**Kick-off: dual-shaft servo for small walking robots**

We are starting a digital servo with a driven shaft on one face and a free-turning pivot opposite, on the same axis. The buyer makes robot kits for a large education company, which reopens prices every year. It will take 30,000 a year and pass that pressure on to us. This is a cheap product, in parts and in minutes at the bench.

**Performance**
- Stall at 0.61 N·m on 6 V (just over 6 kg on a 10 mm arm); hold 0.2 N·m for long spells.
- 500°/s unloaded at 6 V, 300° of travel at the horn.
- No more than 10 W, and no more than 1.5° of free play.
- A joint left blocked must not burn out, even if the software fails.

**Fits**
- The buyer's U-bracket is 53.5 mm wide inside. Each cheek has four holes on a 14 mm circle, for 2 mm self-tapping screws, and an 8 mm hole in the middle. We supply both horns, loose in the box. The driven shaft has the standard 25-tooth, 5.9 mm spline.
- A second bracket goes on the pivot face with eight 2 mm self-tapping screws, 5 mm deep. They stand in two rows 15.5 mm apart, 7.8 mm ahead of the axis and 2.5, 12.8 and 28.3 mm behind it. The lead leaves ahead.
- At most 50 mm long over the lead's exit and 23 mm wide; at most 55 g without horns.
- 4.8 to 6.0 V, pulses of 500 to 2,500 µs, a 200 mm three-core lead with a 2.54 mm servo plug.

It is used indoors and dry.

We are a plastics moulder with a small assembly room. Tools with side slides strain our budget, so keep them rare. Assembly is by hand, with screwdrivers, soldering irons and a bench press.

# The design

**What the joint has to carry**

Two cases size the parts. At stall the shaft gives 0.61 N·m. The same 6 kg also pulls sideways with 59 N. The bracket normally shares that between shaft and post, but I size each to take it alone, because a user may fit only one horn.

**1. A motor and a ratio that leave a window**

I take a brushed motor, 16 mm across and 17 mm long: 18,800 rpm, 5 mN·m and 1.8 A stalled at 6 V. Its winding is 6/1.8 = 3.33 Ω. With 0.35 Ω for lead, fuse and bridge it draws 6/3.68 = 1.63 A and gives 4.5 mN·m.
- Torque needs at least 0.61/(0.0045 × 0.72) = about 188:1, with 92% assumed in each of four meshes.
- Speed allows at most 18,800/83 = about 226:1.

I choose 51/12 × 52/11 × 33/9 × 30/11 = 201:1. That gives 0.65 N·m after losses, and 561°/s before friction.

**2. Four meshes, on two pins**

Three meshes would save a gear. With 30/11 kept at the output, the other two must make 74:1, or 8.6 each. A 12-tooth pinion of module 0.3 then needs a 103-tooth wheel, 31 mm across, in a body of 23 mm at most.

A planetary train in line with the shaft would be short. It needs several planets per stage, and its motor takes the place under the shaft where the angle sensor belongs.

One pin per gear, in a row, puts the first gear 30.2 mm behind the output. With its radius, the wall, the front and the lead's exit that exceeds 54 mm, against 50.

So the first and third gears share a long pin 11.275 mm behind the output. The second gear turns on a short pin 9.45 mm further back, directly over the motor. Three centre distances of 9.45 mm make this possible. A tower over the motor pinion carries the short pin, and the second gear is a bell that drops over it. The wheels now set the body's length: 1.2 + 8.55 + 20.73 + 8.0 + 1.5 mm plus running gaps makes 40.5 mm.

**3. Teeth that bear a stall, in plastic**

Metal gears would take knocks better, but cost too much here. At 0.65 N·m the last mesh carries 0.65/0.00825 = 79 N. On a 5.7 mm face of module 0.55 that is 25 MPa before tooth form. With form and root notch I estimate about 80 MPa, against 110 for moist glass-filled nylon. Fully rounded roots keep the notch small. Heat and repeated stalls lower the 110, so the train must be stalled hot, many times; if teeth fail, their faces must widen.

The motor pinion is brass, because it must grip a 2 mm shaft with a rim of only 0.56 mm. The first gear is unfilled acetal: it runs fastest of the moulded gears, carries little, and has no glass to wear the brass. The other gears are PA6-GF30.

The last two meshes have 0.045 and 0.055 mm of backlash, to run free in moulded seats. With 1.54 mm bores on 1.5 mm pins, I expect about 1.1° of play.

**4. One bearing inside the output gear**

Two 6 × 10 × 3 mm ball bearings carry the shaft, with centres 11.9 mm apart. The upper one sits in the top cover. The lower one sits inside the gear, on a hollow boss of the case, and the sensor's shaft comes up through that boss. With the full 59 N at the drive horn's face and the gear load added, the upper bearing sees about 130 N and the lower about 100 N. Catalogues give about 0.2 kN static for this size, to be confirmed with the supplier.

Gear, journal and spline are one moulding. Twisting at the spline's root is about 23 MPa (650 N·mm × 2.7 mm / 75 mm⁴, less the screw's thread). The sideways 59 N adds about 28 MPa of bending there (59 N × 6.7 mm × 2.7 mm / 38 mm⁴). Together that is √(28² + 3 × 23²) = 49 MPa, against 110 before notch and heat, so the stall test must include the sideways load.

The 330° potentiometer keys straight into the gear, so gear play does not reach the reading. A lug meets a block on the deck 9° beyond each end of travel, before the track ends.

**5. A post moulded on the cover**

A steel post would be another part to press in. A moulded one of 6 mm, with 59 N at the bracket's cheek, bends at 59 × 4.2/19.9 = 12 MPa. Its sharp root may triple that, still well below 110. The idler horn is acetal and runs on it directly. Its screw clamps the post's end, not the horn, and leaves 0.2 mm of end play.

The boss round the post is 12.4 mm across. The nearest bracket screws stand 8.14 mm from the axis, so 3.5 mm heads clear the boss by 0.19 mm. At 13.2 mm, the size of the boss round the driven shaft, they would foul it by 0.2 mm.

**6. A case in three, not two**

Two halves split along the shaft would cut every bearing and pin seat in two. I split across the shaft instead. The middle case has a deck: motor, sensor and board enter from below, gears from above. Each bearing and pin seat is whole in one piece, and all three mouldings pull straight. Laps with 0.02 mm of play a side centre the covers. Four 2 × 32 mm screws hold the three together, with 4.8 mm of thread in the bottom cover. The bracket's corner screws enter the same holes from outside, with 6.2 mm free.

**7. No wires to motor or sensor, and a fuse behind the software**

The board lies under the motor. Motor tags and sensor pins are soldered straight into it. The controller backs off when the shaft stands still under drive. If it fails, a resettable fuse of 0.75 A hold must open: sustained torque needs 0.5 A, a stall 1.63 A. Such a fuse is sure to open only at about twice its hold, 1.5 A, and at 4.8 V a stall draws 1.3 A. So before release the bridge must get a delayed current cut-off that works without the controller, which costs parts and room on the board. The model doesn't have it yet. Its circuit is still to be worked out, its level and delay are to be found by test, and a hot servo blocked at 4.8 and 6 V must survive. The flat lead leaves through a soft grommet squeezed in the front wall. Two pegs beside its solder pads take the pull on the board.

**Making**

At 30,000 a year moulds pay for nearly everything.
- Three case pieces, second, third and output gears, drive horn: PA6-GF30, injection moulded. Case walls have 0.5° of draft.
- First gear, idler horn: acetal, injection moulded. All gear gates lie clear of the running faces.
- Grommet: TPE, moulded, with the only slide, for the lead's slot.
- Pinion: brass C360, turned and hobbed.
- Sensor strap: 0.61 mm galvanised steel, stamped flat.
- Board: 1 mm FR4, two layers. Labels: PET film, die cut.
- Bought: motor, potentiometer, bearings, hardened pins, screws, lead with plug.

**Assembly**

1. Press the pinion on, with the shaft's tail backed up.
2. Fit the motor from below and drive its two screws from above. Fit potentiometer, strap and two screws.
3. Thread the grommet on the lead and solder the lead to the board. Fit the board and two screws; solder two tags and three pins.
4. Press in both pins. Fit the first gear, then the second.
5. Press one bearing into the output gear and one into the top cover, by their outer rings.
6. Centre the sensor; fit the output gear, then the third gear. Grease.
7. Fit both covers and four screws. Sweep the travel, apply labels, and pack with horns and screws.

With the horns off, four screws open it for service. Changing the motor means unsoldering five joints.

**Check against the brief**

| Target | Verdict |
|---|---|
| 0.61 N·m stall | To be tested, with tooth strength; 0.65 calculated |
| 0.2 N·m held | To be tested for heat, which also lowers the fuse's hold toward the 0.5 A needed |
| 500°/s | To be tested; 561 calculated before friction |
| 300° | Met at the horn: stops 318° apart, sensor 330° |
| 10 W | To be tested; 6 × 1.63 = 9.8 W leaves little margin. If a motor draws over 1.66 A, the controller must limit it |
| 1.5° play | To be tested; 1.1° expected |
| Blocked joint | Not met: at 4.8 V a stall draws only 1.3 A and the fuse may stay closed. The cut-off is still to be worked out, then tested, above all at 4.8 V |
| U-bracket, spline | Met at nominal size, horn faces 53.5 mm apart; the bracket's tolerance is to be asked |
| Second bracket | Met only if the buyer's plate and heads fit in 2.4 mm, see below |
| 50 × 23 mm | Met, 45.4 × 20.5 |
| 55 g | Met by estimate: case 15, motor 15, gears and bearings 6, board and sensor 4, lead 3, screws and labels 4 = 47 g |
| Supply, pulses, lead | Supply and lead met; pulses rest on the controller's program, to be tested |
| Few slides, hand assembly | Met, one slide |
| Indoors, dry | Met, no seal needed |
| Low price | Not costed; parts, moulds and bench minutes must be priced before release |

Weak spots that stay open:
- There is no clutch, so a hard blow on the horn can strip teeth. The buyer must say what falls it has to survive; it may need a slipping horn.
- The end stop overlaps by only 0.8 × 1.6 mm. It guards against faults and is not for regular use. A stall presses 0.65/0.0065 = 100 N on it, all on the block's inner edge, because the faces meet at 21°. If it breaks when run into at speed, the faces must be angled to meet flat and the lug must reach further out.
- A U-bracket as wide as the horns, with its bridge within about 31 mm of the axis, strikes the body before 300° is used. We must ask how far out his bridge stands; a nearer one must move out.
- The two bracket screws 2.5 mm behind the axis lie under the idler horn's edge, and 3.5 mm heads on the front pair just reach under it. There is 2.4 mm for plate and head. Whether his plate and heads fit in the 2.4 mm, with heads at most 3.5 mm across, is a question to the buyer.
- At 4.8 V the stall torque falls to about 0.52 N·m; the brief asks 0.61 at 6 V.

design.py (build123d, millimetres) builds the pieces and their assembly, and ends with product, the parts list, where each made piece names the folder of its shop programs. Its other words: bodies: what moves as one, the first standing still; joins: how the copies of a body hold; joints: a tree, each at 0 in the pose drawn; couples: gears, screws, belts and cables; cables: drawn only; order: each copy with the way it comes from, and how far; show: about six seconds of the product at work; beside: lies by the product; yearly: how many are made in a year; spec: the ratings, loads, sizes and flows of such a product; drives: what moves each axis; tools: tool points with their payload. Part 1 of 2:

FILE: design.py
"""Dual-shaft digital robot servo, 6 kg.cm, 300 degrees, plastic gears.

Servo frame, in which the case pieces are built: Z along the output axis from the bottom (post) face to the top
(spline) face, X from that axis toward the rear, Y across. The lead leaves at the front.
"""
from math import acos, cos, hypot, pi, radians, sin, tan

from build123d import *


# ---- Case
LENGTH, WIDTH, HEIGHT = 40.5, 20.3, 40
FRONT = -10
REAR, CENTRE = FRONT + LENGTH, FRONT + LENGTH / 2
LOW_SEAM, HIGH_SEAM = 11, 28
CORNER_R = 1.1
RIM_HEIGHT, RIM_ANGLE = 1.4, 25  # steep chamfer round both end faces
DRAFT = 0.5
SLOPE = tan(radians(DRAFT))
WALL, THIN_WALL, RIB, INSIDE_R = 1.5, 1.2, 0.9, 0.4  # the top cover is thinner, to clear the output gear
FLOOR = WALL
CEILING = HEIGHT - 1.4
LIP_INSET, LIP_HEIGHT, LIP_DRAFT = 0.85, 0.8, 3  # half lap at both seams
LIP_PLAY, LIP_HEADROOM, LIP_EDGE_R = 0.02, 0.1, 0.2  # the lips centre both covers on the output axis
LIP_GAP = 2.2  # each way from the output axis, where the output gear comes near the walls
LEAD_IN = 0.3
# One ring of each bearing, and the potentiometer, are pressed onto crush ribs; the other ring slides into place
CRUSH_RIBS, CRUSH_RIB_R = 6, 0.3
CRUSH, SEAT_PLAY, SLIP = 0.1, 0.06, 0.01  # on the diameter: tight on the ribs, clear between them, clear in a sliding seat
PIN_PRESS = 0.01  # the gear pins are tight in the middle case, and slide into the top cover

HOLE_EDGE, HOLE_PITCH, HOLE_ROW = 2.2, 10.3, 15.5 / 2
HOLE_D = 1.8  # pilot for 2 mm self-tapping case and bracket screws
CORNER_HOLES = [(x, y) for x in (FRONT + HOLE_EDGE, REAR - HOLE_EDGE) for y in (-HOLE_ROW, HOLE_ROW)]
BRACKET_HOLES = [(FRONT + HOLE_EDGE + k * HOLE_PITCH, y) for k in (1, 2) for y in (-HOLE_ROW, HOLE_ROW)]
PILLAR_R, BRACKET_BOSS_R, BRACKET_BOSS_TOP = 2, 1.75, 7.5
CLEARANCE_D, CLEARANCE_WAIST = 2.2, 20  # the core pins of the middle case meet at the waist
NOTCH_R, NOTCH_FLOOR, NOTCH_WALL = 2.1, 38.2, 1.2

BOSS_D, BOSS_HEIGHT, BOSS_EDGE_R = 12.4, 1.3, 0.5  # round the post; clears 3.5 mm heads on the bracket's screws
COLLAR_D, COLLAR_HEIGHT = 8, 0.4
POST_D, POST_END = 6, -5.4
HORN_PILOT_D, HORN_PILOT_DEPTH = 2.4, 6.6  # for 3 mm self-tapping horn screws
TOP_BOSS_D, TOP_BOSS_HEIGHT, SHAFT_HOLE_D = 13.2, 0.8, 6.3
DIMPLE_X, DIMPLE_D, DIMPLE_DEPTH = 11.1, 3.2, 0.4  # round the bottom cover's gate
PIP_D, PIP_CRATER = 1, 0.3  # what is left of the gate
STUB_SUNK = 0.05  # a gate's stub ends so far below the rim of its well
TOP_DIMPLE_X = 16  # the top cover's gate, over its middle rib
PATCH_X, PATCH_SIZE, PATCH_HEIGHT = 4.5, (10.2, 5.6), 0.1
OVAL_X, OVAL_Z, OVAL_SIZE, OVAL_DEPTH = 10, 34, (9.2, 2.2), 0.05

LABEL_T, LABEL_R = 0.1, 1.2
LABEL_SIZE, LABEL_Z = (38.2, 16.8), 19.5
SMALL_LABEL_SIZE, SMALL_LABEL_Z = (33, 15.2), 20

# ---- Gear train, 51/12 x 52/11 x 33/9 x 30/11 = 200.9 to 1
# At the motor's 0.65 Nm stall the fully rounded roots bear, notch included, 82 MPa in the two last wheels and 77 in their pinions
# (glass-filled nylon, 110 when moist) and 46 in the first gear's pinion (acetal, 65); a third of that is sustained.
PRESSURE_ANGLE = 20
# Tooth forms, in modules: the pinion's shift, then the addendum and dedendum of pinion and of wheel
FINE_TEETH, LONG_TEETH = (0.45, (1, 1.25), (1, 1.25)), (0.35, (1, 1.25), (1, 1.25))  # contact ratio 1.5
STOUT_TEETH = (0.15, (1.1, 1.05), (0.7, 1.35))  # contact ratio 1.3
# Module, teeth of the pinion, teeth of the wheel, tooth form and backlash, from the motor on
MESHES = [(0.3, 12, 51, FINE_TEETH, 0.05), (0.3, 11, 52, LONG_TEETH, 0.04), (0.45, 9, 33, STOUT_TEETH, 0.045), (0.55, 11, 30, STOUT_TEETH, 0.055)]
CENTRES = [module * (small + large) / 2 for module, small, large, *_ in MESHES]
LONG_PIN_X = CENTRES[3]
SHORT_PIN_X = LONG_PIN_X + CENTRES[1]
MOTOR_X = LONG_PIN_X + CENTRES[0]
DECK = 23.1
DECK_UNDER = DECK - FLOOR
FLOAT = 0.2  # end float of the gears on each pin, shared among their thrust faces
WHEEL_GAP, CASE_GAP = 2 * FLOAT, 0.3  # from a wheel to the next one, and to what stands still
FIRST_FACE, SECOND_FACE, THIRD_FACE, OUTPUT_FACE = 1.1, 1.9, 3.1, 5.7
FIRST_Z = DECK + CASE_GAP
SECOND_Z = FIRST_Z + FIRST_FACE + WHEEL_GAP
THIRD_Z = SECOND_Z + SECOND_FACE + WHEEL_GAP
THIRD_WHEEL_Z = THIRD_Z + OUTPUT_FACE + WHEEL_GAP
THIRD_TOP = THIRD_WHEEL_Z + THIRD_FACE
THIRD_HUB_TOP, THIRD_WEB_TOP = THIRD_TOP - 0.6, THIRD_TOP - 1.2
SECOND_TOP = THIRD_TOP + 0.1
PIN_D, LONG_PIN, SHORT_PIN, PIN_TOP = 1.5, 20, 12, 39
GEAR_BORE = 1.54  # with the backlash, it leaves the output 1.1 degrees of play
PIN_BOSS_R, PIN_LEAD_IN = 1.9, 0.2
LONG_PIN_Z, SHORT_PIN_Z = PIN_TOP - LONG_PIN, PIN_TOP - SHORT_PIN
TOWER_R, TOWER_BORE, TOWER_ROOF, TOWER_SHOULDER, TOWER_TOP = 3.5, 4.9, 26, 27.2, 30.8
TOWER_FACE = MOTOR_X - 1.5  # flat, open toward the first wheel
BELL_R, BELL_WALL = 4.9, 1.1
THIRD_HUB_R, THIRD_RIM_R = 2.2, 5.3
# The gates lie in wells, off the thrust faces: each gate's distance from its gear's axis
FIRST_GATE, SECOND_GATE, THIRD_GATE, OUTPUT_GATE = 3.4, 5.6, 3.8, 6.3
WELL_D, WELL_DEPTH, GATE_D = 2.2, 0.3, 0.8

BEARING_BORE, BEARING_D, BEARING_WIDTH = 6, 10, 3  # MR106ZZ
INNER_RING_D, OUTER_RING_BORE = 7.2, 8.6
BEARING_FLOAT = 0.15  # on the sliding seats, so that the case screws never load the balls
SHOULDER_D, SEAT_WALL = 6.6, 1.2
LOW_BEARING_Z, HIGH_BEARING_Z = SECOND_Z, THIRD_TOP + CASE_GAP + 0.1
SKIRT_Z = LOW_BEARING_Z + 0.4  # the output gear's gate lies on this face, 0.8 over the first wheel
RELIEF_R = 8.85  # room for the output gear in the middle case
SPLINE_TEETH, SPLINE_D, SPLINE_ROOT_D = 25, 5.9, 5.4  # standard 25T servo spline
SPLINE_TIP, SPLINE_LENGTH, SPLINE_CHAMFER = 44.6, 3.7, 0.5
OUTPUT_WEB, OUTPUT_RIM_R = 1.9, 5.9
LUG_WIDTH, LUG_R, STOP_R = 2.4, 7.3, 6.5  # lug and block meet 9 degrees beyond each end of the travel
TRAVEL = 300

# ---- Motor and potentiometer
MOTOR_D, MOTOR_LENGTH, MOTOR_FACE = 16, 17, DECK_UNDER
MOTOR_BOSS_D, MOTOR_BOSS_HEIGHT, MOTOR_SHAFT_D, MOTOR_SHAFT = 5, 1.2, 2.01, 4
MOTOR_SCREWS, MOTOR_THREAD = [(0, y) for y in (-5.5, 5.5)], 2.5
MOTOR_TAGS, TAG_SIZE = [(0, y) for y in (-6.3, 6.3)], (1.5, 0.3, 2.1)
CRADLE_ANGLE, CRADLE_END, FIT, PILOT_FIT = 50, 14, 0.1, 0.04
PINION_LENGTH, PINION_BORE, PINION_LEAD_IN = 2.5, 2, 0.1  # 0.01 tight on the plain shaft, 2 H7/s6
PINION_Z = MOTOR_FACE + MOTOR_SHAFT - PINION_LENGTH
POT_SIZE, POT_HEIGHT, POT_BUSH_D, POT_BUSH_HEIGHT = 9.6, 4.7, 5, 1
POT_SHAFT_D, POT_FLAT, POT_SHAFT_TOP = 3.5, 0.95, 34
POT_FRAME, POT_FRAME_RIB = 3, 3.2  # depth of the frame; its ribs stand near the corners, and keep the body from turning
STRAP_X, STRAP_SIZE, STRAP_T, STRAP_R, STRAP_HOLES = 0.8, (4.4, 16.8), 0.61, 1, [(0, y) for y in (-6.4, 6.4)]
POT_SCREWS, PILOT_D, SCREW_HOLE_D = [(STRAP_X + x, y) for x, y in STRAP_HOLES], 1.4, 1.9
POT_RIB_Y, POT_GRIP = 0.9, 2  # short ribs in the D: no lost motion, yet the gear slides on with some 30 N
POT_LEG, POT_PIN_D, POT_PITCH = (1.5, 7.4), 0.6, 2.5  # the leg carries its three pins down to the board
POT_PIN_X = (POT_SIZE - POT_LEG[0]) / 2
POT_BACK = DECK_UNDER - POT_HEIGHT

# ---- Board
BOARD_T, BOARD_GAP, MOTOR_GAP = 1, 0.4, 0.6  # its gaps to the bottom cover, and to the motor's plastic end cap
BOARD_TOP = MOTOR_FACE - MOTOR_LENGTH - MOTOR_GAP
BOARD_Z = BOARD_TOP - BOARD_T
PINS_END = MOTOR_FACE - MOTOR_LENGTH - TAG_SIZE[2]
# It lies on four posts of the middle case: two take its screws; two, beside the lead's pads, locate it and take the lead's pull
BOARD_SCREWS, SCREW_POST_R = [(7.3, y) for y in (-6, 6)], 1.7
BOARD_PEGS, PEG_POST_R, PEG_D, PEG_LENGTH = [(-3.3, y) for y in (-6.4, 6.4)], 1.2, 1.2, 1.8
LEAD_PADS = [(-3.6, k * 2.2) for k in (-1, 0, 1)]  # ground, plus, signal
POT_PADS = [(POT_PIN_X, k * POT_PITCH) for k in (-1, 0, 1)]
TAG_PADS = [(MOTOR_X + x, y) for x, y in MOTOR_TAGS]
LEAD_HOLE_D, POT_HOLE_D, TAG_HOLE_D, PEG_HOLE_D, MOTOR_HOLE_D = 0.9, 1, 1.8, 1.3, 5.3

# ---- Grommet, lead and plug
GROMMET_Z = 9
FLANGE_SIZE, FLANGE_T, INNER_FLANGE_T = (7.5, 5), 1.3, 0.8
NECK_SIZE = (6, 2 * (LOW_SEAM - GROMMET_Z))  # as squeezed in the case
NECK_SQUEEZE = 0.25  # each side, a fifth of the rubber round the lead: it grips the lead
BOOT_ROOT, BOOT_TIP, BOOT_LENGTH = (6.2, 3.3), (5.5, 2.7), 3.6
BOOT_END = FRONT - FLANGE_T - BOOT_LENGTH
CORE_D = 1.4
PLUG_SIZE, PLUG_PITCH = (14, 7.9, 2.6), 2.54  # three-way servo plug, JR type
CONTACT_X, CONTACT_LENGTH, CONTACT_SIDE = 1.5, 11.5, 1.6
PLUG_AT, PLUG_HEADING = (-65, -33), 160
COIL_HEADING = 210
LEAD_WAY = [(9.8, -17.4, 10.2), (7.3, -20.3, 10.6), (5.3, -24.5, 12.4),
            (5.1, -30.4, 12.4), (6, -32.5, 4), (-0.2, -25.2, 1.8), (-4.8, -25.3, 11.3),
            (-4.7, -34.2, 13.4), (-5.6, -37.7, 4), (-13, -32.3, 1.8), (-18.2, -31.2, 11.3),
            (-16.9, -40, 13.4), (-17.3, -43.9, 4), (-23.9, -37.9, 1.8), (-28.1, -36.9, 11.3),
            (-25.4, -45.7, 13.4), (-26, -50.1, 4), (-34, -46, 1.3), (-40.5, -42.5, 1.3), (-54, -37, 1.3)]

# ---- Horns
HORN_D, HORN_FLARE, HORN_HUB_D, HORN_RECESS_D = 18, 0.6, 9.6, 7.4
HORN_PCD, HORN_SPOKE, HORN_BOSS_DROP = 14, 3.6, 0.2
HORN_HOLES = [(HORN_PCD / 2 * x, HORN_PCD / 2 * y) for x, y in ((1, 0), (0, 1), (-1, 0), (0, -1))]  # for the U-bracket
DRIVE_RIM, DRIVE_HUB, DRIVE_RECESS, DRIVE_WEB = 4.4, 6.5, 1.6, 1.4
IDLER_RIM, IDLER_HUB, IDLER_RECESS, IDLER_BORE = 3.5, 4.2, 0.7, 6.2

# Screws: thread, length, head diameter, head height
CASE_SCREW, MOTOR_SCREW, SMALL_SCREW = (2, 32, 3.5, 1.3), (1.6, 3, 3.2, 1.3), (1.7, 5, 3, 1.1)
SPLINE_SCREW, POST_SCREW = (3, 8, 7, 1.6), (3, 6, 7, 1.6)

UP = (Align.CENTER, Align.CENTER, Align.MIN)
DOWN = (Align.CENTER, Align.CENTER, Align.MAX)
ALONG = (Align.MIN, Align.CENTER, Align.CENTER)


def level(z):
    return Plane.XY.offset(z)


def polar(radius, angle):
    return radius * cos(angle), radius * sin(angle)


def half_width(z):
    """The broad faces lean in from the seams, at which the moulds part."""
    return WIDTH / 2 - SLOPE * abs(z - (LOW_SEAM if z < LOW_SEAM else HIGH_SEAM))


def broad_face(x, z, side):
    """Plane on a drafted broad face, its normal outward."""
    lean = SLOPE if z > HIGH_SEAM else -SLOPE
    return Plane((x, side * half_width(z), z), x_dir=(1, 0, 0), z_dir=(0, side, lean))


def drafted(plan, height, angle=DRAFT, end_r=0, mode=Mode.ADD):
    """Extrudes a level sketch up or down in the piece being built, its sides leaning in; end_r rounds the far end."""
    for face in plan.faces():
        neutral = Plane(face.center(), z_dir=(0, 0, height))
        with BuildPart() as feature:
            extrude(face, abs(height), dir=neutral.z_dir)
            draft(feature.faces() - feature.faces().filter_by(Plane.XY), neutral, angle)
            if end_r:
                fillet(feature.edges().group_by(Axis.Z)[-1 if height > 0 else 0], end_r)
        add(feature.part, mode=mode)


def turned(*corners):
    """Half section of a round feature, to revolve about Z: corners (radius, z), or (radius, z, fillet)."""
    with BuildSketch(Plane.XZ) as half:
        Polygon(*[corner[:2] for corner in corners], align=None)
        for r, z, *rounding in corners:
            if rounding:
                fillet(half.vertices().sort_by_distance((r, z, 0))[0], *rounding)
    return half.sketch


def outline(z, inset=0):
    with BuildSketch(level(z)) as plan:
        with Locations((CENTRE, 0)):
            RectangleRounded(LENGTH - 2 * inset, WIDTH - 2 * inset, CORNER_R - inset)
    return plan.sketch


def corner_pads(z, radius):
    """Four pads that fill the case's corners up to that radius round each screw."""
    size = 12
    with BuildSketch(level(z)) as pads:
        for x, y in CORNER_HOLES:
            out = size / 2 - radius
            with Locations((x + (out if x > CENTRE else -out), y + (out if y > 0 else -out))):
                RectangleRounded(size, size, radius)
    return pads.sketch


def side_pads(z, holes, radius):
    """Pads round holes, which run out into the nearer broad wall."""
    with BuildSketch(level(z)) as pads:
        for x, y in holes:
            with Locations((x, y + (1.5 if y > 0 else -1.5))):
                SlotCenterToCenter(3, 2 * radius, rotation=90)
    return pads.sketch


def room(z, inset=WALL, pillar=PILLAR_R, corner_r=INSIDE_R + 0.2):
    """The inside of the case between its four screw pillars."""
    with BuildSketch(level(z)) as plan:
        with Locations((CENTRE, 0)):
            Rectangle(LENGTH - 2 * inset, WIDTH - 2 * inset)
        add(corner_pads(0, pillar), mode=Mode.SUBTRACT)
        if corner_r:
            fillet([v for v in plan.vertices() if min(LENGTH / 2 - abs(v.X - CENTRE), WIDTH / 2 - abs(v.Y)) < inset + 0.01], corner_r)
    return plan.sketch


def lip(z, play=0):
    """Outer edge of the locating lip. It runs round the case between the pillars, and breaks off for the grommet and the output gear."""
    with BuildSketch(level(z)) as plan:
        add(room(0, LIP_INSET - play, PILLAR_R + 1 - play, 0))
        front_gap = LIP_GAP if z == HIGH_SEAM else WIDTH / 4
        with Locations((FRONT, 0)):
            Rectangle(4 * WALL, 2 * (front_gap - play), mode=Mode.SUBTRACT)
        if z == HIGH_SEAM:
            with Locations((0, WIDTH / 2), (0, -WIDTH / 2)):
                Rectangle(2 * (LIP_GAP - play), 4 * WALL, mode=Mode.SUBTRACT)
    return plan.sketch


def discs(z, places, radius):
    with BuildSketch(level(z), mode=Mode.PRIVATE) as plan:
        with Locations(*places):
            Circle(radius)
    return plan.sketch


def teeth(z, mesh, wheel, facing):
    """Involute outline of a mesh's pinion or wheel, with fully rounded roots. A pinion's tooth, or a wheel's gap, points at its mate."""
    module, small, large, (shift, *heights), backlash = mesh
    count, shift = (large, -shift) if wheel else (small, shift)
    addendum, dedendum = heights[wheel]
    pressure, step = radians(PRESSURE_ANGLE), 2 * pi / count
    pitch_r = module * count / 2
    base_r = pitch_r * cos(pressure)
    tip_r, root_r = pitch_r + module * (addendum + shift), pitch_r - module * (dedendum - shift)
    thickness = module * (pi / 2 + 2 * shift * tan(pressure)) - backlash / 2

    def roll(radius):
        return acos(min(base_r / radius, 1))

    def half_angle(radius):
        return thickness / (2 * pitch_r) + tan(pressure) - pressure - (tan(roll(radius)) - roll(radius))

    foot_r = root_r
    for _ in range(8):  # where the root's arc runs into the flank
        gap = step / 2 - half_angle(foot_r)
        lean = gap + roll(foot_r)
        foot_r = root_r / (cos(gap) - sin(gap) * (1 - sin(lean)) / cos(lean))
    arcs = 1 if wheel else 2
    low, high = tan(roll(foot_r)), tan(roll(tip_r))
    flank = [base_r * hypot(1, low + (high - low) * (k / (2 * arcs)) ** 0.75) for k in range(2 * arcs + 1)]
    with BuildSketch(level(z)) as gear:
        with BuildLine():
            for k in range(count):
                middle = radians(facing) + (k + wheel / 2) * step
                rising, falling = ([polar(r, middle + side * half_angle(r)) for r in flank] for side in (-1, 1))
                for side in (rising, falling):
                    for arc in range(arcs):
                        ThreePointArc(*side[2 * arc:2 * arc + 3])
                ThreePointArc(rising[-1], polar(tip_r, middle), falling[-1])
                ThreePointArc(falling[0], polar(root_r, middle + step / 2), polar(flank[0], middle + step - half_angle(flank[0])))
        make_face()
    return gear.sketch


def serration(z, play=0):
    """The spline's ridges and grooves, both rounded."""
    step = 2 * pi / SPLINE_TEETH
    crest, root = SPLINE_D / 2 + play, SPLINE_ROOT_D / 2 + play
    flank, ridge = root + 0.42 * (crest - root), 0.29
    with BuildSketch(level(z)) as plan:
        with BuildLine():
            for k in range(SPLINE_TEETH):
                ThreePointArc(polar(flank, (k - ridge) * step), polar(crest, k * step), polar(flank, (k + ridge) * step))
                ThreePointArc(polar(flank, (k + ridge) * step), polar(root, (k + 0.5) * step), polar(flank, (k + 1 - ridge) * step))
        make_face()
    return plan.sketch


def flatted(z, play=0):
    """The potentiometer shaft's D."""
    with BuildSketch(level(z)) as plan:
        Circle(POT_SHAFT_D / 2 + play)
        with Locations((POT_FLAT + play, 0)):
            Rectangle(POT_SHAFT_D, 2 * POT_SHAFT_D, align=(Align.MIN, Align.CENTER), mode=Mode.SUBTRACT)
    return plan.sketch


def socket(places, diameter, mouth, floor, lead_in=LEAD_IN):
    """Cuts straight seats with a lead-in into the piece being built."""
    way = 1 if floor > mouth else -1
    r = diameter / 2
    with BuildPart() as cutter:
        revolve(turned((0, mouth), (r + lead_in, mouth), (r, mouth + way * lead_in), (r, floor), (0, floor)), Axis.Z)
    with Locations(*places):
        add(cutter.part, mode=Mode.SUBTRACT)


def crush_ribs(places, mouth, floor):
    """Adds round ribs, which taper away toward a seat's mouth, to the piece being built."""
    ramp = mouth + (0.5 if floor > mouth else -0.5)
    with BuildPart() as rib:
        revolve(turned((0, mouth), (CRUSH_RIB_R - CRUSH, mouth), (CRUSH_RIB_R, ramp), (CRUSH_RIB_R, floor), (0, floor)), Axis.Z)
    with Locations(*places):
        add(rib.part)


def bearing_seat(mouth, floor):
    """Cuts the ribbed seat of a bearing's outer ring into the piece being built."""
    socket([(0, 0)], BEARING_D + SEAT_PLAY, mouth, floor)
    radius = BEARING_D / 2 + CRUSH_RIB_R - CRUSH / 2
    crush_ribs([polar(radius, 2 * pi * k / CRUSH_RIBS) for k in range(CRUSH_RIBS)], mouth + LEAD_IN, floor)


def gate_well(x, face, floor, diameter, pip_d, crater=0):
    """Sinks a dished well into a level face of the piece being built, and leaves the gate's stub standing in it."""
    way = 1 if floor > face else -1
    r, pip, tip = diameter / 2, pip_d / 2, face + way * STUB_SUNK
    with BuildPart() as cutter:
        revolve(turned((0, face), (r, face), (r - 1.5 * abs(floor - face), floor), (pip + 0.02, floor), (pip, tip), (0, tip + way * crater)), Axis.Z)
    with Locations((x, 0)):
        add(cutter.part, mode=Mode.SUBTRACT)


def cored(places, diameter, narrow, wide):
    """Cuts holes with draft, of that diameter at the height narrow, into the piece being built."""
    r = diameter / 2
    with BuildPart() as cutter:
        revolve(turned((0, narrow), (r, narrow), (r + SLOPE * abs(wide - narrow), wide), (0, wide)), Axis.Z)
    with Locations(*places):
        add(cutter.part, mode=Mode.SUBTRACT)


def make_top_cover():
    rim, step = HEIGHT - RIM_HEIGHT, NOTCH_FLOOR - NOTCH_WALL
    seat_top, boss_top = HIGH_BEARING_Z + BEARING_WIDTH, HEIGHT + TOP_BOSS_HEIGHT
    pin_bosses = [(LONG_PIN_X, THIRD_HUB_TOP + FLOAT / 3), (SHORT_PIN_X, SECOND_TOP + FLOAT / 2)]
    with BuildPart() as cover:
        drafted(outline(HIGH_SEAM), rim - HIGH_SEAM)
        drafted(cover.faces().sort_by(Axis.Z)[-1], RIM_HEIGHT, RIM_ANGLE)
        with Locations((0, 0, HEIGHT)):
            Cylinder(TOP_BOSS_D / 2, TOP_BOSS_HEIGHT, align=UP)
        fillet(cover.edges().group_by(Axis.Z)[-1], BOSS_EDGE_R)
        # Gear room; under the notches its corners step in
        drafted(room(HIGH_SEAM, THIN_WALL), step - HIGH_SEAM, mode=Mode.SUBTRACT)
        drafted(room(step, THIN_WALL + SLOPE * (step - HIGH_SEAM), NOTCH_R + NOTCH_WALL), CEILING - step, end_r=INSIDE_R, mode=Mode.SUBTRACT)
        drafted(lip(HIGH_SEAM, LIP_PLAY), LIP_HEIGHT + LIP_HEADROOM, LIP_DRAFT, mode=Mode.SUBTRACT)
        # Bearing boss and pin bosses, tied to one another and to the walls
        with BuildSketch(level(CEILING)):
            with Locations((CENTRE, 0)):
                Rectangle(LENGTH - 2 * THIN_WALL + 0.4, RIB)
            with Locations((LONG_PIN_X, 0), (SHORT_PIN_X, 0)):
                Rectangle(RIB, WIDTH - 2 * THIN_WALL + 0.4)
        extrude(amount=step - CEILING + 0.3)
        for x, radius, end in ((0, BEARING_D / 2 + SEAT_WALL, HIGH_BEARING_Z), *[(x, PIN_BOSS_R, end) for x, end in pin_bosses]):
            drafted(discs(CEILING, [(x, 0)], radius), end - CEILING)
        for x, end in pin_bosses:
            socket([(x, 0)], PIN_D + SLIP, end, PIN_TOP + FLOAT, PIN_LEAD_IN)
        # Seat of the upper bearing; the shoulder bears on the outer ring only
        bearing_seat(HIGH_BEARING_Z, seat_top)
        with Locations((0, 0, seat_top)):
            Cylinder(OUTER_RING_BORE / 2, BEARING_FLOAT, align=UP, mode=Mode.SUBTRACT)
            Cylinder(SHAFT_HOLE_D / 2, boss_top - seat_top, align=UP, mode=Mode.SUBTRACT)
        # Corner notches for the screw heads
        extrude(corner_pads(NOTCH_FLOOR, NOTCH_R), HEIGHT - NOTCH_FLOOR, mode=Mode.SUBTRACT)
        cored(CORNER_HOLES, CLEARANCE_D, NOTCH_FLOOR, HIGH_SEAM)
        gate_well(TOP_DIMPLE_X, HEIGHT, HEIGHT - DIMPLE_DEPTH, DIMPLE_D, PIP_D, PIP_CRATER)
        with BuildSketch(broad_face(OVAL_X, OVAL_Z, 1)):
            SlotOverall(*OVAL_SIZE)
        extrude(amount=-OVAL_DEPTH, mode=Mode.SUBTRACT)
    return cover.part


def make_middle_case():
    low_lip, high_lip = LOW_SEAM - LIP_HEIGHT, HIGH_SEAM + LIP_HEIGHT
    boss_top, thrust_pad = LOW_BEARING_Z + BEARING_WIDTH, FIRST_Z - FLOAT / 3
    motor_screws = [(MOTOR_X + x, y) for x, y in MOTOR_SCREWS]
    with BuildPart() as case:
        drafted(outline(HIGH_SEAM), LOW_SEAM - HIGH_SEAM)
        drafted(lip(HIGH_SEAM), LIP_HEIGHT, LIP_DRAFT, LIP_EDGE_R)
        drafted(lip(LOW_SEAM), -LIP_HEIGHT, LIP_DRAFT, LIP_EDGE_R)
        drafted(room(high_lip), DECK - high_lip, end_r=INSIDE_R, mode=Mode.SUBTRACT)
        drafted(room(low_lip), DECK_UNDER - low_lip, end_r=INSIDE_R, mode=Mode.SUBTRACT)

        # Above the deck: ribs, stop block, hollow boss for the lower bearing, thrust pad
        with Locations((0, 0, DECK)):
            Box(RIB, WIDTH - WALL, 1, align=UP)
        with BuildSketch(level(DECK), mode=Mode.PRIVATE) as plan:
            with Locations((-STOP_R, 0)):
                Rectangle(-STOP_R - FRONT - WALL / 2, LUG_WIDTH, align=(Align.MAX, Align.CENTER))
        drafted(plan.sketch, THIRD_Z - CASE_GAP - DECK)
        cored([(0, 0)], 2 * RELIEF_R, THIRD_Z - CASE_GAP, high_lip)
        seat = (BEARING_BORE - SLIP) / 2
        revolve(turned((0, DECK), (SHOULDER_D / 2 + 0.05, DECK), (SHOULDER_D / 2, LOW_BEARING_Z), (seat, LOW_BEARING_Z),
                       (seat, boss_top - LEAD_IN), (seat - LEAD_IN, boss_top), (0, boss_top)), Axis.Z)
        with Locations((seat + 0.05, 0, DECK)):  # flat, to clear the first wheel
            Box(1, SHOULDER_D, LOW_BEARING_Z - DECK, align=(Align.MIN, Align.CENTER, Align.MIN), mode=Mode.SUBTRACT)
        with Locations((LONG_PIN_X, 0, DECK)):
            Cylinder(PIN_BOSS_R, thrust_pad - DECK, align=UP)
        # Tower over the motor pinion, which carries the short pin
        for foot, top, radius in ((DECK, TOWER_SHOULDER, TOWER_R), (TOWER_SHOULDER, TOWER_TOP, PIN_BOSS_R)):
            drafted(discs(foot, [(SHORT_PIN_X, 0)], radius), top - foot)
        with BuildSketch(Plane.XZ):
            Polygon((TOWER_FACE - TOWER_R, DECK), (TOWER_FACE, DECK), (TOWER_FACE + SLOPE * (TOWER_TOP - DECK), TOWER_TOP), (TOWER_FACE - TOWER_R, TOWER_TOP), align=None)
        extrude(amount=TOWER_R, both=True, mode=Mode.SUBTRACT)

        # Under the deck: the motor's cradle, and on its back the boss for the long pin
        inner, outer = MOTOR_D / 2 + FIT, MOTOR_D / 2 + FIT + RIB + 0.2
        with BuildSketch(level(DECK_UNDER), mode=Mode.PRIVATE) as plan:
            with BuildLine():
                ends = [(MOTOR_X + x, y) for x, y in (polar(r, radians(180 - CRADLE_ANGLE)) for r in (inner, outer))]
                wall = (WIDTH - WALL) / 2 - 0.2
                back = ends[1][0] - 0.6
                knee = (back, (outer**2 - (MOTOR_X - back) ** 2) ** 0.5)
                for side in (1, -1):
                    Polyline([(x, side * y) for x, y in (ends[0], (ends[0][0], wall), (back, wall), knee)])
                ThreePointArc(ends[0], (MOTOR_X - inner, 0), (ends[0][0], -ends[0][1]))
                ThreePointArc(knee, (MOTOR_X - outer, 0), (knee[0], -knee[1]))
            make_face()
        drafted(plan.sketch, CRADLE_END - DECK_UNDER)
        with BuildSketch(level(DECK_UNDER), mode=Mode.PRIVATE) as plan:
            add(discs(0, [(LONG_PIN_X, 0)], PIN_BOSS_R))
            add(discs(0, [(MOTOR_X, 0)], (inner + outer) / 2), mode=Mode.SUBTRACT)
        drafted(plan.sketch, LONG_PIN_Z - RIB - DECK_UNDER)
        # Frame for the potentiometer, and bosses for its strap, which end flush with its back
        pocket = POT_SIZE + 2 * FIT
        with BuildSketch(level(DECK_UNDER), mode=Mode.PRIVATE) as plan:
            RectangleRounded(pocket + 2 * RIB, pocket + 2 * RIB, RIB)
        drafted(plan.sketch, -POT_FRAME)
        with BuildSketch(level(DECK_UNDER), mode=Mode.PRIVATE) as plan:
            with Locations((STRAP_X, 0)):
                Rectangle(2 * SCREW_POST_R, WIDTH - WALL)
        drafted(plan.sketch, -POT_HEIGHT)
        # Posts for the board, each tied to its wall
        for places, radius in ((BOARD_SCREWS, SCREW_POST_R), (BOARD_PEGS, PEG_POST_R)):
            drafted(discs(DECK_UNDER, places, radius + SLOPE * (DECK_UNDER - BOARD_TOP)), BOARD_TOP - DECK_UNDER)
            with BuildSketch(level(DECK_UNDER), mode=Mode.PRIVATE) as plan:
                add(side_pads(0, places, THIN_WALL / 2))
                Rectangle(LENGTH, WIDTH - WALL, mode=Mode.INTERSECT)
            drafted(plan.sketch, LOW_SEAM + 1 - DECK_UNDER)
        drafted(discs(BOARD_TOP, BOARD_PEGS, PEG_D / 2), -PEG_LENGTH, end_r=INSIDE_R)
        with BuildSketch(level(POT_BACK), mode=Mode.PRIVATE) as plan:
            Rectangle(pocket, pocket)
        drafted(plan.sketch, POT_HEIGHT, mode=Mode.SUBTRACT)
        rib = POT_SIZE / 2 + CRUSH_RIB_R - CRUSH / 2
        ribs = [(x, y) for x in (-POT_FRAME_RIB, POT_FRAME_RIB) for y in (-rib, rib)]
        crush_ribs([*ribs, *[(y, x) for x, y in ribs]], DECK_UNDER - POT_FRAME, DECK_UNDER)

        # Bores
        socket([(0, 0)], POT_BUSH_D + FIT, DECK_UNDER, DECK_UNDER + POT_BUSH_HEIGHT + FIT)
        cored([(0, 0)], POT_SHAFT_D + 0.15, boss_top, DECK_UNDER)
        for places, mouth in ((POT_SCREWS, POT_BACK), (BOARD_SCREWS, BOARD_TOP)):
            cored(places, PILOT_D - 0.05, mouth + SMALL_SCREW[1], mouth)
        socket([(MOTOR_X, 0)], MOTOR_BOSS_D + PILOT_FIT, MOTOR_FACE, MOTOR_FACE + MOTOR_BOSS_HEIGHT + FIT)
        cored([(MOTOR_X, 0)], TOWER_BORE, TOWER_ROOF, MOTOR_FACE)
        cored(motor_screws, MOTOR_SCREW[0] + 0.2, DECK, MOTOR_FACE)
        socket([(LONG_PIN_X, 0)], PIN_D - PIN_PRESS, thrust_pad, LONG_PIN_Z, PIN_LEAD_IN)
        socket([(SHORT_PIN_X, 0)], PIN_D - PIN_PRESS, TOWER_TOP, SHORT_PIN_Z, PIN_LEAD_IN)
        cored(CORNER_HOLES, CLEARANCE_D, CLEARANCE_WAIST, HIGH_SEAM)
        cored(CORNER_HOLES, CLEARANCE_D, CLEARANCE_WAIST, LOW_SEAM)
        # Field for the small label, open toward the lower seam
        with BuildSketch(broad_face(CENTRE, SMALL_LABEL_Z - 1, 1)):
            RectangleRounded(SMALL_LABEL_SIZE[0] + 0.4, SMALL_LABEL_SIZE[1] + 2.2, LABEL_R)
        extrude(amount=-LABEL_T, mode=Mode.SUBTRACT)
    return case.part


def make_bottom_cover():
    collar = -BOSS_HEIGHT - COLLAR_HEIGHT
    pilot_end = POST_END + HORN_PILOT_DEPTH
    with BuildPart() as cover:
        drafted(outline(LOW_SEAM), RIM_HEIGHT - LOW_SEAM)
        drafted(cover.faces().sort_by(Axis.Z)[0], -RIM_HEIGHT, RIM_ANGLE)
        with BuildSketch(level(LOW_SEAM), mode=Mode.PRIVATE) as plan:
            with Locations((PATCH_X, WIDTH / 2 + PATCH_HEIGHT)):
                Rectangle(PATCH_SIZE[0], WALL, align=(Align.CENTER, Align.MAX))
        drafted(plan.sketch, -PATCH_SIZE[1])
        # Boss, thrust collar and post for the idler horn
        Cylinder(BOSS_D / 2, BOSS_HEIGHT, align=DOWN)
        fillet(cover.edges().group_by(Axis.Z)[0], BOSS_EDGE_R)
        tip = POST_D / 2 - SLOPE * (collar - POST_END)
        revolve(turned((0, -BOSS_HEIGHT), (COLLAR_D / 2, -BOSS_HEIGHT), (COLLAR_D / 2 - 0.1, collar), (POST_D / 2, collar),
                       (tip, POST_END + 0.15), (tip - 0.15, POST_END), (0, POST_END)), Axis.Z)
        drafted(room(LOW_SEAM), FLOOR - LOW_SEAM, end_r=INSIDE_R, mode=Mode.SUBTRACT)
        drafted(lip(LOW_SEAM, LIP_PLAY), -LIP_HEIGHT - LIP_HEADROOM, LIP_DRAFT, mode=Mode.SUBTRACT)
        # The boss is cored from inside, round the stub that closes the screw's hole
        with Locations((0, 0, FLOOR - BOSS_HEIGHT)):
            Cone(BOSS_D / 2 - FLOOR - 0.2, BOSS_D / 2 - FLOOR, BOSS_HEIGHT, align=UP, mode=Mode.SUBTRACT)
            Cone(HORN_PILOT_D, HORN_PILOT_D - 0.1, pilot_end + RIB - FLOOR + BOSS_HEIGHT, align=UP)
        cored([(0, 0)], HORN_PILOT_D - 0.1, pilot_end, POST_END)
        # Bosses for a bracket's screws; their rounded tops lead the cover over the board
        with BuildSketch(level(FLOOR), mode=Mode.PRIVATE) as plan:
            add(side_pads(0, BRACKET_HOLES, BRACKET_BOSS_R))
            with Locations((CENTRE, 0)):
                Rectangle(LENGTH, WIDTH - WALL, mode=Mode.INTERSECT)
        drafted(plan.sketch, BRACKET_BOSS_TOP - FLOOR, end_r=INSIDE_R)
        for holes, top in ((CORNER_HOLES, LOW_SEAM), (BRACKET_HOLES, BRACKET_BOSS_TOP)):
            cored(holes, HOLE_D - 2 * SLOPE * top, top, 0)
        # Notch for the grommet
        with BuildSketch(level(LOW_SEAM), mode=Mode.PRIVATE) as plan:
            with Locations((FRONT, 0)):
                Rectangle(4 * WALL, NECK_SIZE[0] + 2 * SLOPE * NECK_SIZE[1])
        drafted(plan.sketch, -NECK_SIZE[1], mode=Mode.SUBTRACT)
        gate_well(DIMPLE_X, 0, DIMPLE_DEPTH, DIMPLE_D, PIP_D, PIP_CRATER)
    return cover.part


def make_pinion():
    with BuildPart() as pinion:
        extrude(teeth(0, MESHES[0], False, 0), PINION_LENGTH)
        socket([(0, 0)], PINION_BORE, 0, PINION_LENGTH, PINION_LEAD_IN)
    return pinion.part


def make_first_gear():
    top = THIRD_Z - FLOAT / 3 - FIRST_Z
    with BuildPart() as gear:
        extrude(teeth(0, MESHES[0], True, 0), FIRST_FACE)
        extrude(teeth(FIRST_FACE, MESHES[1], False, 0), top - FIRST_FACE)
        socket([(0, 0)], GEAR_BORE, 0, top, 0.15)
        gate_well(FIRST_GATE, 0, WELL_DEPTH, WELL_D, GATE_D)
    return gear.part


def make_second_gear():
    """A bell over the tower, with the wheel at its mouth and the pinion on its crown."""
    crown, hub, top = THIRD_WHEEL_Z - WHEEL_GAP - SECOND_Z, TOWER_TOP + FLOAT / 2 - SECOND_Z, SECOND_TOP - SECOND_Z
    inside, roof = BELL_R - BELL_WALL, crown - BELL_WALL
    with BuildPart() as gear:
        extrude(teeth(0, MESHES[1], True, 180), SECOND_FACE)
        drafted(discs(SECOND_FACE, [(0, 0)], BELL_R), crown - SECOND_FACE, 2 * DRAFT)
        fillet(gear.edges().group_by(Axis.Z)[-1], 0.6)
        extrude(teeth(crown, MESHES[2], False, 180), top - crown)
        revolve(turned((0, 0), (inside + LEAD_IN, 0), (inside, LEAD_IN), (inside - 2 * SLOPE * roof, roof, INSIDE_R), (PIN_BOSS_R, roof, INSIDE_R),
                       (PIN_BOSS_R - 0.1, hub), (0, hub)), Axis.Z, mode=Mode.SUBTRACT)
        socket([(0, 0)], GEAR_BORE, hub, top, 0.15)
        gate_well(SECOND_GATE, 0, WELL_DEPTH, WELL_D, GATE_D)
    return gear.part


def make_third_gear():
    """Its hub is sunk, so that the top cover's boss can be long; the gate's stub stands in the recess beside it."""
    wheel, web, hub_top, top = (z - THIRD_Z for z in (THIRD_WHEEL_Z, THIRD_WEB_TOP, THIRD_HUB_TOP, THIRD_TOP))
    hub, rim = THIRD_HUB_R, THIRD_RIM_R
    with BuildPart() as gear:
        extrude(teeth(0, MESHES[3], False, 180), wheel)
        extrude(teeth(wheel, MESHES[2], True, 0), THIRD_FACE)
        revolve(turned((0, top), (0, hub_top), (hub, hub_top), (hub + 0.1, web, INSIDE_R), (rim - 0.1, web, INSIDE_R), (rim, top)), Axis.Z, mode=Mode.SUBTRACT)
        with Locations((THIRD_GATE, 0, web)):
            Cone(GATE_D / 2 + 0.2, GATE_D / 2, top - STUB_SUNK - web, align=UP)
        socket([(0, 0)], GEAR_BORE, 0, top, 0.15)
    return gear.part


def make_output_gear():
    """Gear, journal and spline in one piece; z = 0 is the end of the skirt round the lower bearing."""
    seat, wheel, bearing, tip = (z - SKIRT_Z for z in (LOW_BEARING_Z + BEARING_WIDTH, THIRD_Z, HIGH_BEARING_Z, SPLINE_TIP))
    spline, wheel_top, shoulder = tip - SPLINE_LENGTH, wheel + OUTPUT_FACE, bearing - BEARING_FLOAT
    hollow = seat + CASE_GAP
    web, skirt, journal = hollow + OUTPUT_WEB, BEARING_D / 2 + SEAT_WALL, (BEARING_BORE - SLIP) / 2
    with BuildPart() as gear:
        extrude(teeth(wheel, MESHES[3], True, 0), OUTPUT_FACE)
        with BuildSketch(level(wheel), mode=Mode.PRIVATE) as plan:
            Circle(skirt)
            Rectangle(LUG_R, LUG_WIDTH, align=(Align.MIN, Align.CENTER))
        drafted(plan.sketch, -wheel)
        hub = SHOULDER_D / 2 + 0.05
        revolve(turned((hub, wheel_top), (hub + 0.1, web, INSIDE_R), (OUTPUT_RIM_R - 0.1, web, INSIDE_R), (OUTPUT_RIM_R, wheel_top)), Axis.Z, mode=Mode.SUBTRACT)
        revolve(turned((0, wheel_top), (hub, wheel_top), (SHOULDER_D / 2, shoulder), (journal, shoulder), (journal, spline), (0, spline)), Axis.Z)
        extrude(serration(spline), SPLINE_LENGTH)
        nose = SPLINE_D / 2 - SPLINE_CHAMFER
        revolve(turned((nose, tip), (nose + 2 * SPLINE_CHAMFER, tip - 2 * SPLINE_CHAMFER), (nose + 2 * SPLINE_CHAMFER, tip)), Axis.Z, mode=Mode.SUBTRACT)
        # Seat of the lower bearing, whose shoulder bears on the outer ring only, and the D that turns the potentiometer without lost motion
        bearing_seat(0, seat)
        Cylinder(OUTER_RING_BORE / 2, hollow, align=UP, mode=Mode.SUBTRACT)
        floor, rib = POT_SHAFT_TOP + 0.5 - SKIRT_Z, CRUSH_RIB_R - CRUSH / 2
        drafted(flatted(hollow, SEAT_PLAY), floor - hollow, mode=Mode.SUBTRACT)
        crush_ribs([(POT_FLAT + rib, POT_RIB_Y), (POT_FLAT + rib, -POT_RIB_Y), (-POT_SHAFT_D / 2 - rib, 0)], POT_SHAFT_TOP - POT_GRIP - SKIRT_Z, floor)
        cored([(0, 0)], HORN_PILOT_D - 0.15, bearing, tip)
    return gear.part


def make_sensor_strap():
    """Lies across the potentiometer's back."""
    with BuildPart() as strap:
        with BuildSketch():
            RectangleRounded(*STRAP_SIZE, STRAP_R)
            with Locations(*STRAP_HOLES):
                Circle(SCREW_HOLE_D / 2, mode=Mode.SUBTRACT)
        extrude(amount=STRAP_T)
    return strap.part


def horn(rim, hub, recess):
    """Cupped disc with four bracket holes; z = 0 is the face that takes the bracket."""
    edge = HORN_D / 2
    with BuildPart() as disc:
        revolve(turned((0, 0), (edge - LEAD_IN, 0), (edge, LEAD_IN), (edge + 0.1, rim - 0.9), (edge + HORN_FLARE, rim - 0.4), (edge + HORN_FLARE, rim),
                       (edge - THIN_WALL + 0.1, rim), (edge - THIN_WALL, FLOOR, INSIDE_R), (HORN_HUB_D / 2 + 0.1, FLOOR, INSIDE_R),
                       (HORN_HUB_D / 2, hub), (0, hub)), Axis.Z)
        with BuildSketch(level(FLOOR), mode=Mode.PRIVATE) as plan:
            Rectangle(HORN_D - THIN_WALL, HORN_SPOKE)
            Rectangle(HORN_SPOKE, HORN_D - THIN_WALL)
        drafted(plan.sketch, rim - HORN_BOSS_DROP - FLOOR)
        cored(HORN_HOLES, HOLE_D - 0.1, rim, 0)
        cored([(0, 0)], HORN_RECESS_D, recess, 0)
    return disc.part


def make_drive_horn():
    floor = DRIVE_RECESS + DRIVE_WEB
    with BuildPart() as drive:
        add(horn(DRIVE_RIM, DRIVE_HUB, DRIVE_RECESS))
        extrude(serration(floor, 0.02), DRIVE_HUB - floor, mode=Mode.SUBTRACT)
        with Locations((0, 0, DRIVE_HUB)):
            Cone(SPLINE_ROOT_D / 2 - 0.1, SPLINE_D / 2 + 0.25, 0.6, align=DOWN, mode=Mode.SUBTRACT)
        cored([(0, 0)], SPLINE_SCREW[0] + 0.2, floor, 0)
    return drive.part


def make_idler_horn():
    with BuildPart() as idler:
        add(horn(IDLER_RIM, IDLER_HUB, IDLER_RECESS))
        socket([(0, 0)], IDLER_BORE, IDLER_HUB, IDLER_RECESS)
    return idler.part


def make_grommet():
    """x = 0 is the front of the case; the lead runs along X."""
    with BuildPart() as grommet:
        with BuildSketch(Plane.YZ):
            Rectangle(*[side + 2 * NECK_SQUEEZE for side in NECK_SIZE])
        extrude(amount=WALL)
        for x, thick in ((0, -FLANGE_T), (WALL, INNER_FLANGE_T)):
            with BuildSketch(Plane.YZ.offset(x)):
                RectangleRounded(*FLANGE_SIZE, 0.3)
            extrude(amount=thick)
        for x, size in ((-FLANGE_T, BOOT_ROOT), (-FLANGE_T - BOOT_LENGTH, BOOT_TIP)):
            with BuildSketch(Plane.YZ.offset(x)):
                RectangleRounded(*size, 0.4 * size[1])
        loft(ruled=True)
        with BuildSketch(Plane.YZ):
            SlotOverall(3 * CORE_D, CORE_D)
        extrude(amount=FLANGE_T + BOOT_LENGTH, both=True, mode=Mode.SUBTRACT)
    return grommet.part


def board_outline():
    with BuildSketch() as plan:
        add(room(0, WALL + BOARD_GAP, PILLAR_R + BOARD_GAP, 0.25))
        add(side_pads(0, BRACKET_HOLES, BRACKET_BOSS_R + BOARD_GAP), mode=Mode.SUBTRACT)
        with Locations((MOTOR_X, 0)):
            Circle(MOTOR_HOLE_D / 2, mode=Mode.SUBTRACT)
    return plan.sketch


def make_board():
    with BuildPart() as board:
        extrude(board_outline(), BOARD_T)
        for places, diameter in ((LEAD_PADS, LEAD_HOLE_D), (POT_PADS, POT_HOLE_D), (TAG_PADS, TAG_HOLE_D), (BOARD_SCREWS, SCREW_HOLE_D), (BOARD_PEGS, PEG_HOLE_D)):
            with Locations(*places):
                Cylinder(diameter / 2, BOARD_T, align=UP, mode=Mode.SUBTRACT)
    return board.part


def sticker(size):
    with BuildPart() as film:
        with BuildSketch():
            RectangleRounded(*size, LABEL_R)
        extrude(amount=LABEL_T)
    return film.part


def make_label():
    return sticker(LABEL_SIZE)


def make_small_label():
    return sticker(SMALL_LABEL_SIZE)


# ---- Bought pieces
def make_motor():
    """z = 0 is the mounting face."""
    with BuildPart() as motor:
        Cylinder(MOTOR_D / 2, MOTOR_LENGTH, align=DOWN)
        fillet(motor.edges().group_by(Axis.Z)[-1], 0.6)
        Cylinder(MOTOR_BOSS_D / 2, MOTOR_BOSS_HEIGHT, align=UP)
        with Locations((0, 0, -MOTOR_LENGTH)):
            Cylinder(MOTOR_BOSS_D / 2, MOTOR_BOSS_HEIGHT, align=DOWN)
            with Locations(*MOTOR_TAGS):
                Box(*TAG_SIZE, align=DOWN)
        cap = 2 - MOTOR_LENGTH  # seam of the end cap
        revolve(turned((MOTOR_D / 2, cap + 0.15), (MOTOR_D / 2 - 0.15, cap), (MOTOR_D / 2, cap - 0.15)), Axis.Z, mode=Mode.SUBTRACT)
        with Locations(*MOTOR_SCREWS):
            Cylinder(MOTOR_SCREW[0] / 2, MOTOR_THREAD, align=DOWN, mode=Mode.SUBTRACT)
        with Locations((0, 0, MOTOR_BOSS_HEIGHT)):
            Cylinder(MOTOR_SHAFT_D / 2 + 0.02, MOTOR_LENGTH + 2 * MOTOR_BOSS_HEIGHT, align=DOWN, mode=Mode.SUBTRACT)
    return motor.part


def make_motor_shaft():
    """Its tail stands out of the rear bearing, to be backed up while the pinion is pressed on."""
    with BuildPart() as shaft:
        with Locations((0, 0, MOTOR_SHAFT)):
            Cylinder(MOTOR_SHAFT_D / 2, MOTOR_SHAFT + MOTOR_LENGTH + MOTOR_BOSS_HEIGHT + 0.3, align=DOWN)
        chamfer(shaft.edges().filter_by(GeomType.CIRCLE), 0.15)
    return shaft.part


def make_potentiometer():
    """z = 0 is the face that lies against the deck."""
    with BuildPart() as pot:
        Box(POT_SIZE, POT_SIZE, POT_HEIGHT, align=DOWN)
        chamfer(pot.edges().filter_by(Axis.Z), 0.5)
        Cylinder(POT_BUSH_D / 2, POT_BUSH_HEIGHT, align=UP)
        with Locations((POT_PIN_X, 0, -POT_HEIGHT)):
            Box(*POT_LEG, POT_BACK - BOARD_TOP - 1, align=DOWN)
        with Locations(*[(x, y, -POT_HEIGHT) for x, y in POT_PADS]):
            Cylinder(POT_PIN_D / 2, POT_BACK - PINS_END, align=DOWN)
        chamfer(pot.edges().group_by(Axis.Z)[0], 0.2)
        with Locations((0, 0, 1 - POT_HEIGHT)):
            Cylinder(POT_SHAFT_D / 2 + 0.02, POT_HEIGHT + POT_BUSH_HEIGHT, align=UP, mode=Mode.SUBTRACT)
    return pot.part


def make_potentiometer_shaft():
    foot, flat, top = 1 + FIT - POT_HEIGHT, LOW_BEARING_Z + BEARING_WIDTH - DECK_UNDER, POT_SHAFT_TOP - DECK_UNDER
    with BuildPart() as shaft:
        with Locations((0, 0, foot)):
            Cylinder(POT_SHAFT_D / 2, flat - foot, align=UP)
        extrude(flatted(flat), top - flat)
        chamfer(shaft.edges().group_by(Axis.Z)[-1], LEAD_IN)
    return shaft.part


def make_inner_ring():
    bore, edge, out = BEARING_BORE / 2, 0.1, INNER_RING_D / 2
    with BuildPart() as ring:
        revolve(turned((bore + edge, 0), (out, 0), (out, BEARING_WIDTH), (bore + edge, BEARING_WIDTH), (bore, BEARING_WIDTH - edge), (bore, edge)), Axis.Z)
    return ring.part

def make_outer_ring():
    """With its balls and two shields."""
    shield, land, out, edge, sunk = INNER_RING_D / 2 + 0.03, OUTER_RING_BORE / 2, BEARING_D / 2, 0.1, 0.2
    lower = [(shield, sunk), (land, sunk), (land, 0), (out - edge, 0), (out, edge)]
    with BuildPart() as ring:
        revolve(turned(*lower, *[(r, BEARING_WIDTH - z) for r, z in reversed(lower)]), Axis.Z)
    return ring.part


def make_pin(length):
    with BuildPart() as pin:
        Cylinder(PIN_D / 2, length, align=UP)
        chamfer(pin.edges().filter_by(GeomType.CIRCLE), 0.15)
    return pin.part


def make_screw(thread, length, head_d, head_height, flange=0):
    """Pan head with a cross recess; flange is the thickness of a washer that is part of the head."""
    pan_d = 1.7 * thread if flange else head_d
    with BuildPart() as screw:
        Cylinder(pan_d / 2, head_height, align=UP)
        fillet(screw.edges().group_by(Axis.Z)[-1], 0.55 * head_height)
        if flange:
            Cylinder(head_d / 2, flange, align=UP)
        Cylinder(thread / 2, length, align=DOWN)
        chamfer(screw.edges().group_by(Axis.Z)[0], 0.15 * thread)
        for plane in (Plane.XZ, Plane.YZ):
            with BuildSketch(plane):
                Polygon((-0.5 * thread, head_height), (-0.15 * thread, 0.2), (0.15 * thread, 0.2), (0.5 * thread, head_height), align=None)
            extrude(amount=0.11 * thread, both=True, mode=Mode.SUBTRACT)
    return screw.part


def make_plug():
    """x = 0 is the end at which the lead enters."""
    length, _, thick = PLUG_SIZE
    with BuildPart() as plug:
        Box(*PLUG_SIZE, align=(Align.MIN, Align.CENTER, Align.MIN))
        chamfer(plug.edges().filter_by(Axis.X).group_by(Axis.Z)[0], 0.6)  # keys it against going in the wrong way round
        with Locations(*[(0, k * PLUG_PITCH, thick / 2) for k in (-1, 0, 1)]):
            Box(CONTACT_X + CONTACT_LENGTH, CONTACT_SIDE, CONTACT_SIDE, align=ALONG, mode=Mode.SUBTRACT)
            Box(length, 1, 1, align=ALONG, mode=Mode.SUBTRACT)
            with Locations((length / 2, 0, thick / 2)):  # latch windows
                Box(3.5, CONTACT_SIDE, thick / 2, align=ALONG, mode=Mode.SUBTRACT)
    return plug.part


def make_plug_contact():
    """Crimp barrel and box socket for a 0.64 mm square pin."""
    barrel = 4
    with BuildPart() as contact:
        with BuildSketch(Plane.YZ):
            Circle(CORE_D / 2)
        extrude(amount=barrel)
        with BuildSketch(Plane.YZ.offset(barrel)):
            Rectangle(CONTACT_SIDE, CONTACT_SIDE)
            Rectangle(0.64, 0.64, mode=Mode.SUBTRACT)
        extrude(amount=CONTACT_LENGTH - barrel)
    return contact.part


LYING = Plane((HEIGHT / 2, 0, WIDTH / 2 + PATCH_HEIGHT), x_dir=(0, 1, 0), z_dir=(-1, 0, 0)).location
PLUG_PLACE = Pos(*PLUG_AT) * Rot(0, 0, PLUG_HEADING)
TOP_WAY, BOTTOM_WAY = [-1, 0, 0], [1, 0, 0]
HORN_PLACES, HORN_SCREW_PLACES = [(14, -60), (-6, -68)], [(-21, -68), (-30, -71)]


def at(x, y, z):
    return LYING * Pos(x, y, z)


def point(x, y, z):
    return [round(v, 3) for v in at(x, y, z).position]


def lead_core(k):
    """One core of the flat lead, k = -1, 0, 1: from its pad, through the grommet and the coil, into the plug."""
    mouth = Vector(point(BOOT_END, 0, GROMMET_Z))
    out, heading, coil = Vector(0, -1, 0), Vector(polar(1, radians(PLUG_HEADING))), Vector(polar(1, radians(COIL_HEADING)))
    entry = Vector(*PLUG_AT, PLUG_SIZE[2] / 2)
    way = Spline(mouth, *LEAD_WAY, entry)
    across_plug = Vector(-heading.Y, heading.X, 0)
    through = [["case", point(*LEAD_PADS[k + 1], BOARD_TOP), TOP_WAY]]
    through += [["case", point(x, k * CORE_D, GROMMET_Z), list(out)] for x in (FRONT + WALL + INNER_FLANGE_T, BOOT_END)]
    steps = 56
    for i in range(1, steps):
        run, along = way.length * i / steps, way.tangent_at(i / steps)
        start, end = min(max(run - 7, 0) / 12, 1), min((way.length - run) / 12, 1)
        across = Vector(0, 0, 1) * (1 - start) + coil * start * end + across_plug * (1 - end)
        across = (across - along * across.dot(along)).normalized()
        pitch = CORE_D + (PLUG_PITCH - CORE_D) * max(1 - (way.length - run) / 10, 0)  # the cores are split apart at the plug
        through.append(["case", [round(v, 2) for v in way.position_at(i / steps) - across * k * pitch], [round(v, 3) for v in along]])
    for depth in (0, CONTACT_X):
        through.append(["case", [round(v, 2) for v in entry + heading * depth - across_plug * k * PLUG_PITCH], list(heading)])
    return {"d": CORE_D, "finish": "black plastic", "through": through}


def hinge(name, x, **more):
    return {"name": name, "type": "hinge", "on": "case", "moves": name, "at": point(x, 0, THIRD_Z), "axis": TOP_WAY, **more}


def self_tapping(screw, pitch):
    return [{"male": True, "d": screw[0], "pitch": -pitch, "from": [0, 0, 0], "to": [0, 0, -screw[1]]}]


def copies(name, count):
    return [f"{name}-{k + 1}" for k in range(count)]


if __name__ == "__main__":
    inner_ring, outer_ring, contact = make_inner_ring(), make_outer_ring(), make_plug_contact()
    case_screw, motor_screw = make_screw(*CASE_SCREW), make_screw(*MOTOR_SCREW)
    small_screw, spline_screw, post_screw = make_screw(*SMALL_SCREW), make_screw(*SPLINE_SCREW, 0.5), make_screw(*POST_SCREW, 0.5)
    assembly = Compound(children=[
        LYING * make_middle_case(),  # Middle case-1
        LYING * make_top_cover(),  # Top cover-1
        LYING * make_bottom_cover(),  # Bottom cover-1
        *[at(x, y, NOTCH_FLOOR) * case_screw for x, y in CORNER_HOLES],  # Case screw
        at(MOTOR_X, 0, MOTOR_FACE) * make_motor(),  # Motor-1
        at(MOTOR_X, 0, MOTOR_FACE) * make_motor_shaft(),  # Motor shaft-1
        *[at(MOTOR_X + x, y, DECK) * motor_screw for x, y in MOTOR_SCREWS],  # Motor screw
        at(MOTOR_X, 0, PINION_Z) * Rot(0, 0, 180) * make_pinion(),  # Pinion-1
        at(LONG_PIN_X, 0, LONG_PIN_Z) * make_pin(LONG_PIN),  # Long pin-1
        at(SHORT_PIN_X, 0, SHORT_PIN_Z) * make_pin(SHORT_PIN),  # Short pin-1
        at(LONG_PIN_X, 0, FIRST_Z) * make_first_gear(),  # First gear-1
        at(SHORT_PIN_X, 0, SECOND_Z) * make_second_gear(),  # Second gear-1
        at(LONG_PIN_X, 0, THIRD_Z) * make_third_gear(),  # Third gear-1
        at(0, 0, SKIRT_Z) * make_output_gear(),  # Output gear-1
        *[at(0, 0, z) * inner_ring for z in (LOW_BEARING_Z, HIGH_BEARING_Z)],  # Bearing inner ring
        *[at(0, 0, z) * outer_ring for z in (LOW_BEARING_Z, HIGH_BEARING_Z)],  # Bearing outer ring
        at(0, 0, DECK_UNDER) * make_potentiometer(),  # Potentiometer-1
        at(0, 0, DECK_UNDER) * make_potentiometer_shaft(),  # Potentiometer shaft-1
        at(STRAP_X, 0, POT_BACK - STRAP_T) * make_sensor_strap(),  # Sensor strap-1
        *[at(x, y, POT_BACK - STRAP_T) * Rot(180, 0, 0) * small_screw for x, y in POT_SCREWS],  # Sensor screw
        at(0, 0, BOARD_Z) * make_board(),  # Board-1
        *[at(x, y, BOARD_Z) * Rot(180, 0, 0) * small_screw for x, y in BOARD_SCREWS],  # Board screw
        at(FRONT, 0, GROMMET_Z) * make_grommet(),  # Grommet-1
        LYING * broad_face(CENTRE, LABEL_Z, -1).location * make_label(),  # Label-1
        LYING * broad_face(CENTRE, SMALL_LABEL_Z, 1).offset(-LABEL_T).location * make_small_label(),  # Small label-1
        PLUG_PLACE * make_plug(),  # Plug-1
        *[PLUG_PLACE * Pos(CONTACT_X, k * PLUG_PITCH, PLUG_SIZE[2] / 2) * contact for k in (-1, 0, 1)],  # Plug contact
        Pos(*HORN_PLACES[0]) * make_drive_horn(),  # Drive horn-1
        Pos(*HORN_PLACES[1]) * make_idler_horn(),  # Idler horn-1
        Pos(*HORN_SCREW_PLACES[0], SPLINE_SCREW[3]) * Rot(180, 0, 0) * spline_screw,  # Spline screw-1
        Pos(*HORN_SCREW_PLACES[1], POST_SCREW[3]) * Rot(180, 0, 0) * post_screw,  # Post screw-1
    ])

MOTOR = "brushed DC servo motor 16 x 17, 2 mm s6 shaft, plastic end cap, 6 V, 18800 rpm, 5 mNm and 1.8 A stalled"
POTENTIOMETER = "servo potentiometer 5 kOhm, 330 degrees, with long board pins"
BEARING = "ball bearing MR106ZZ 6x10x3"
PLUG = "servo plug, JR type, 3 pin 2.54 mm, 6 V 3 A, crimped on a 200 mm supply and signal lead"
SMALL_TAPPER = {"bought": "pan head self-tapping screw 1.7x5, cross recess", "material": "steel", "finish": "zinc steel", "threads": self_tapping(SMALL_SCREW, 0.5)}
CASE_LOOK = {"material": "PA6-GF30", "finish": "#18181a plastic"}
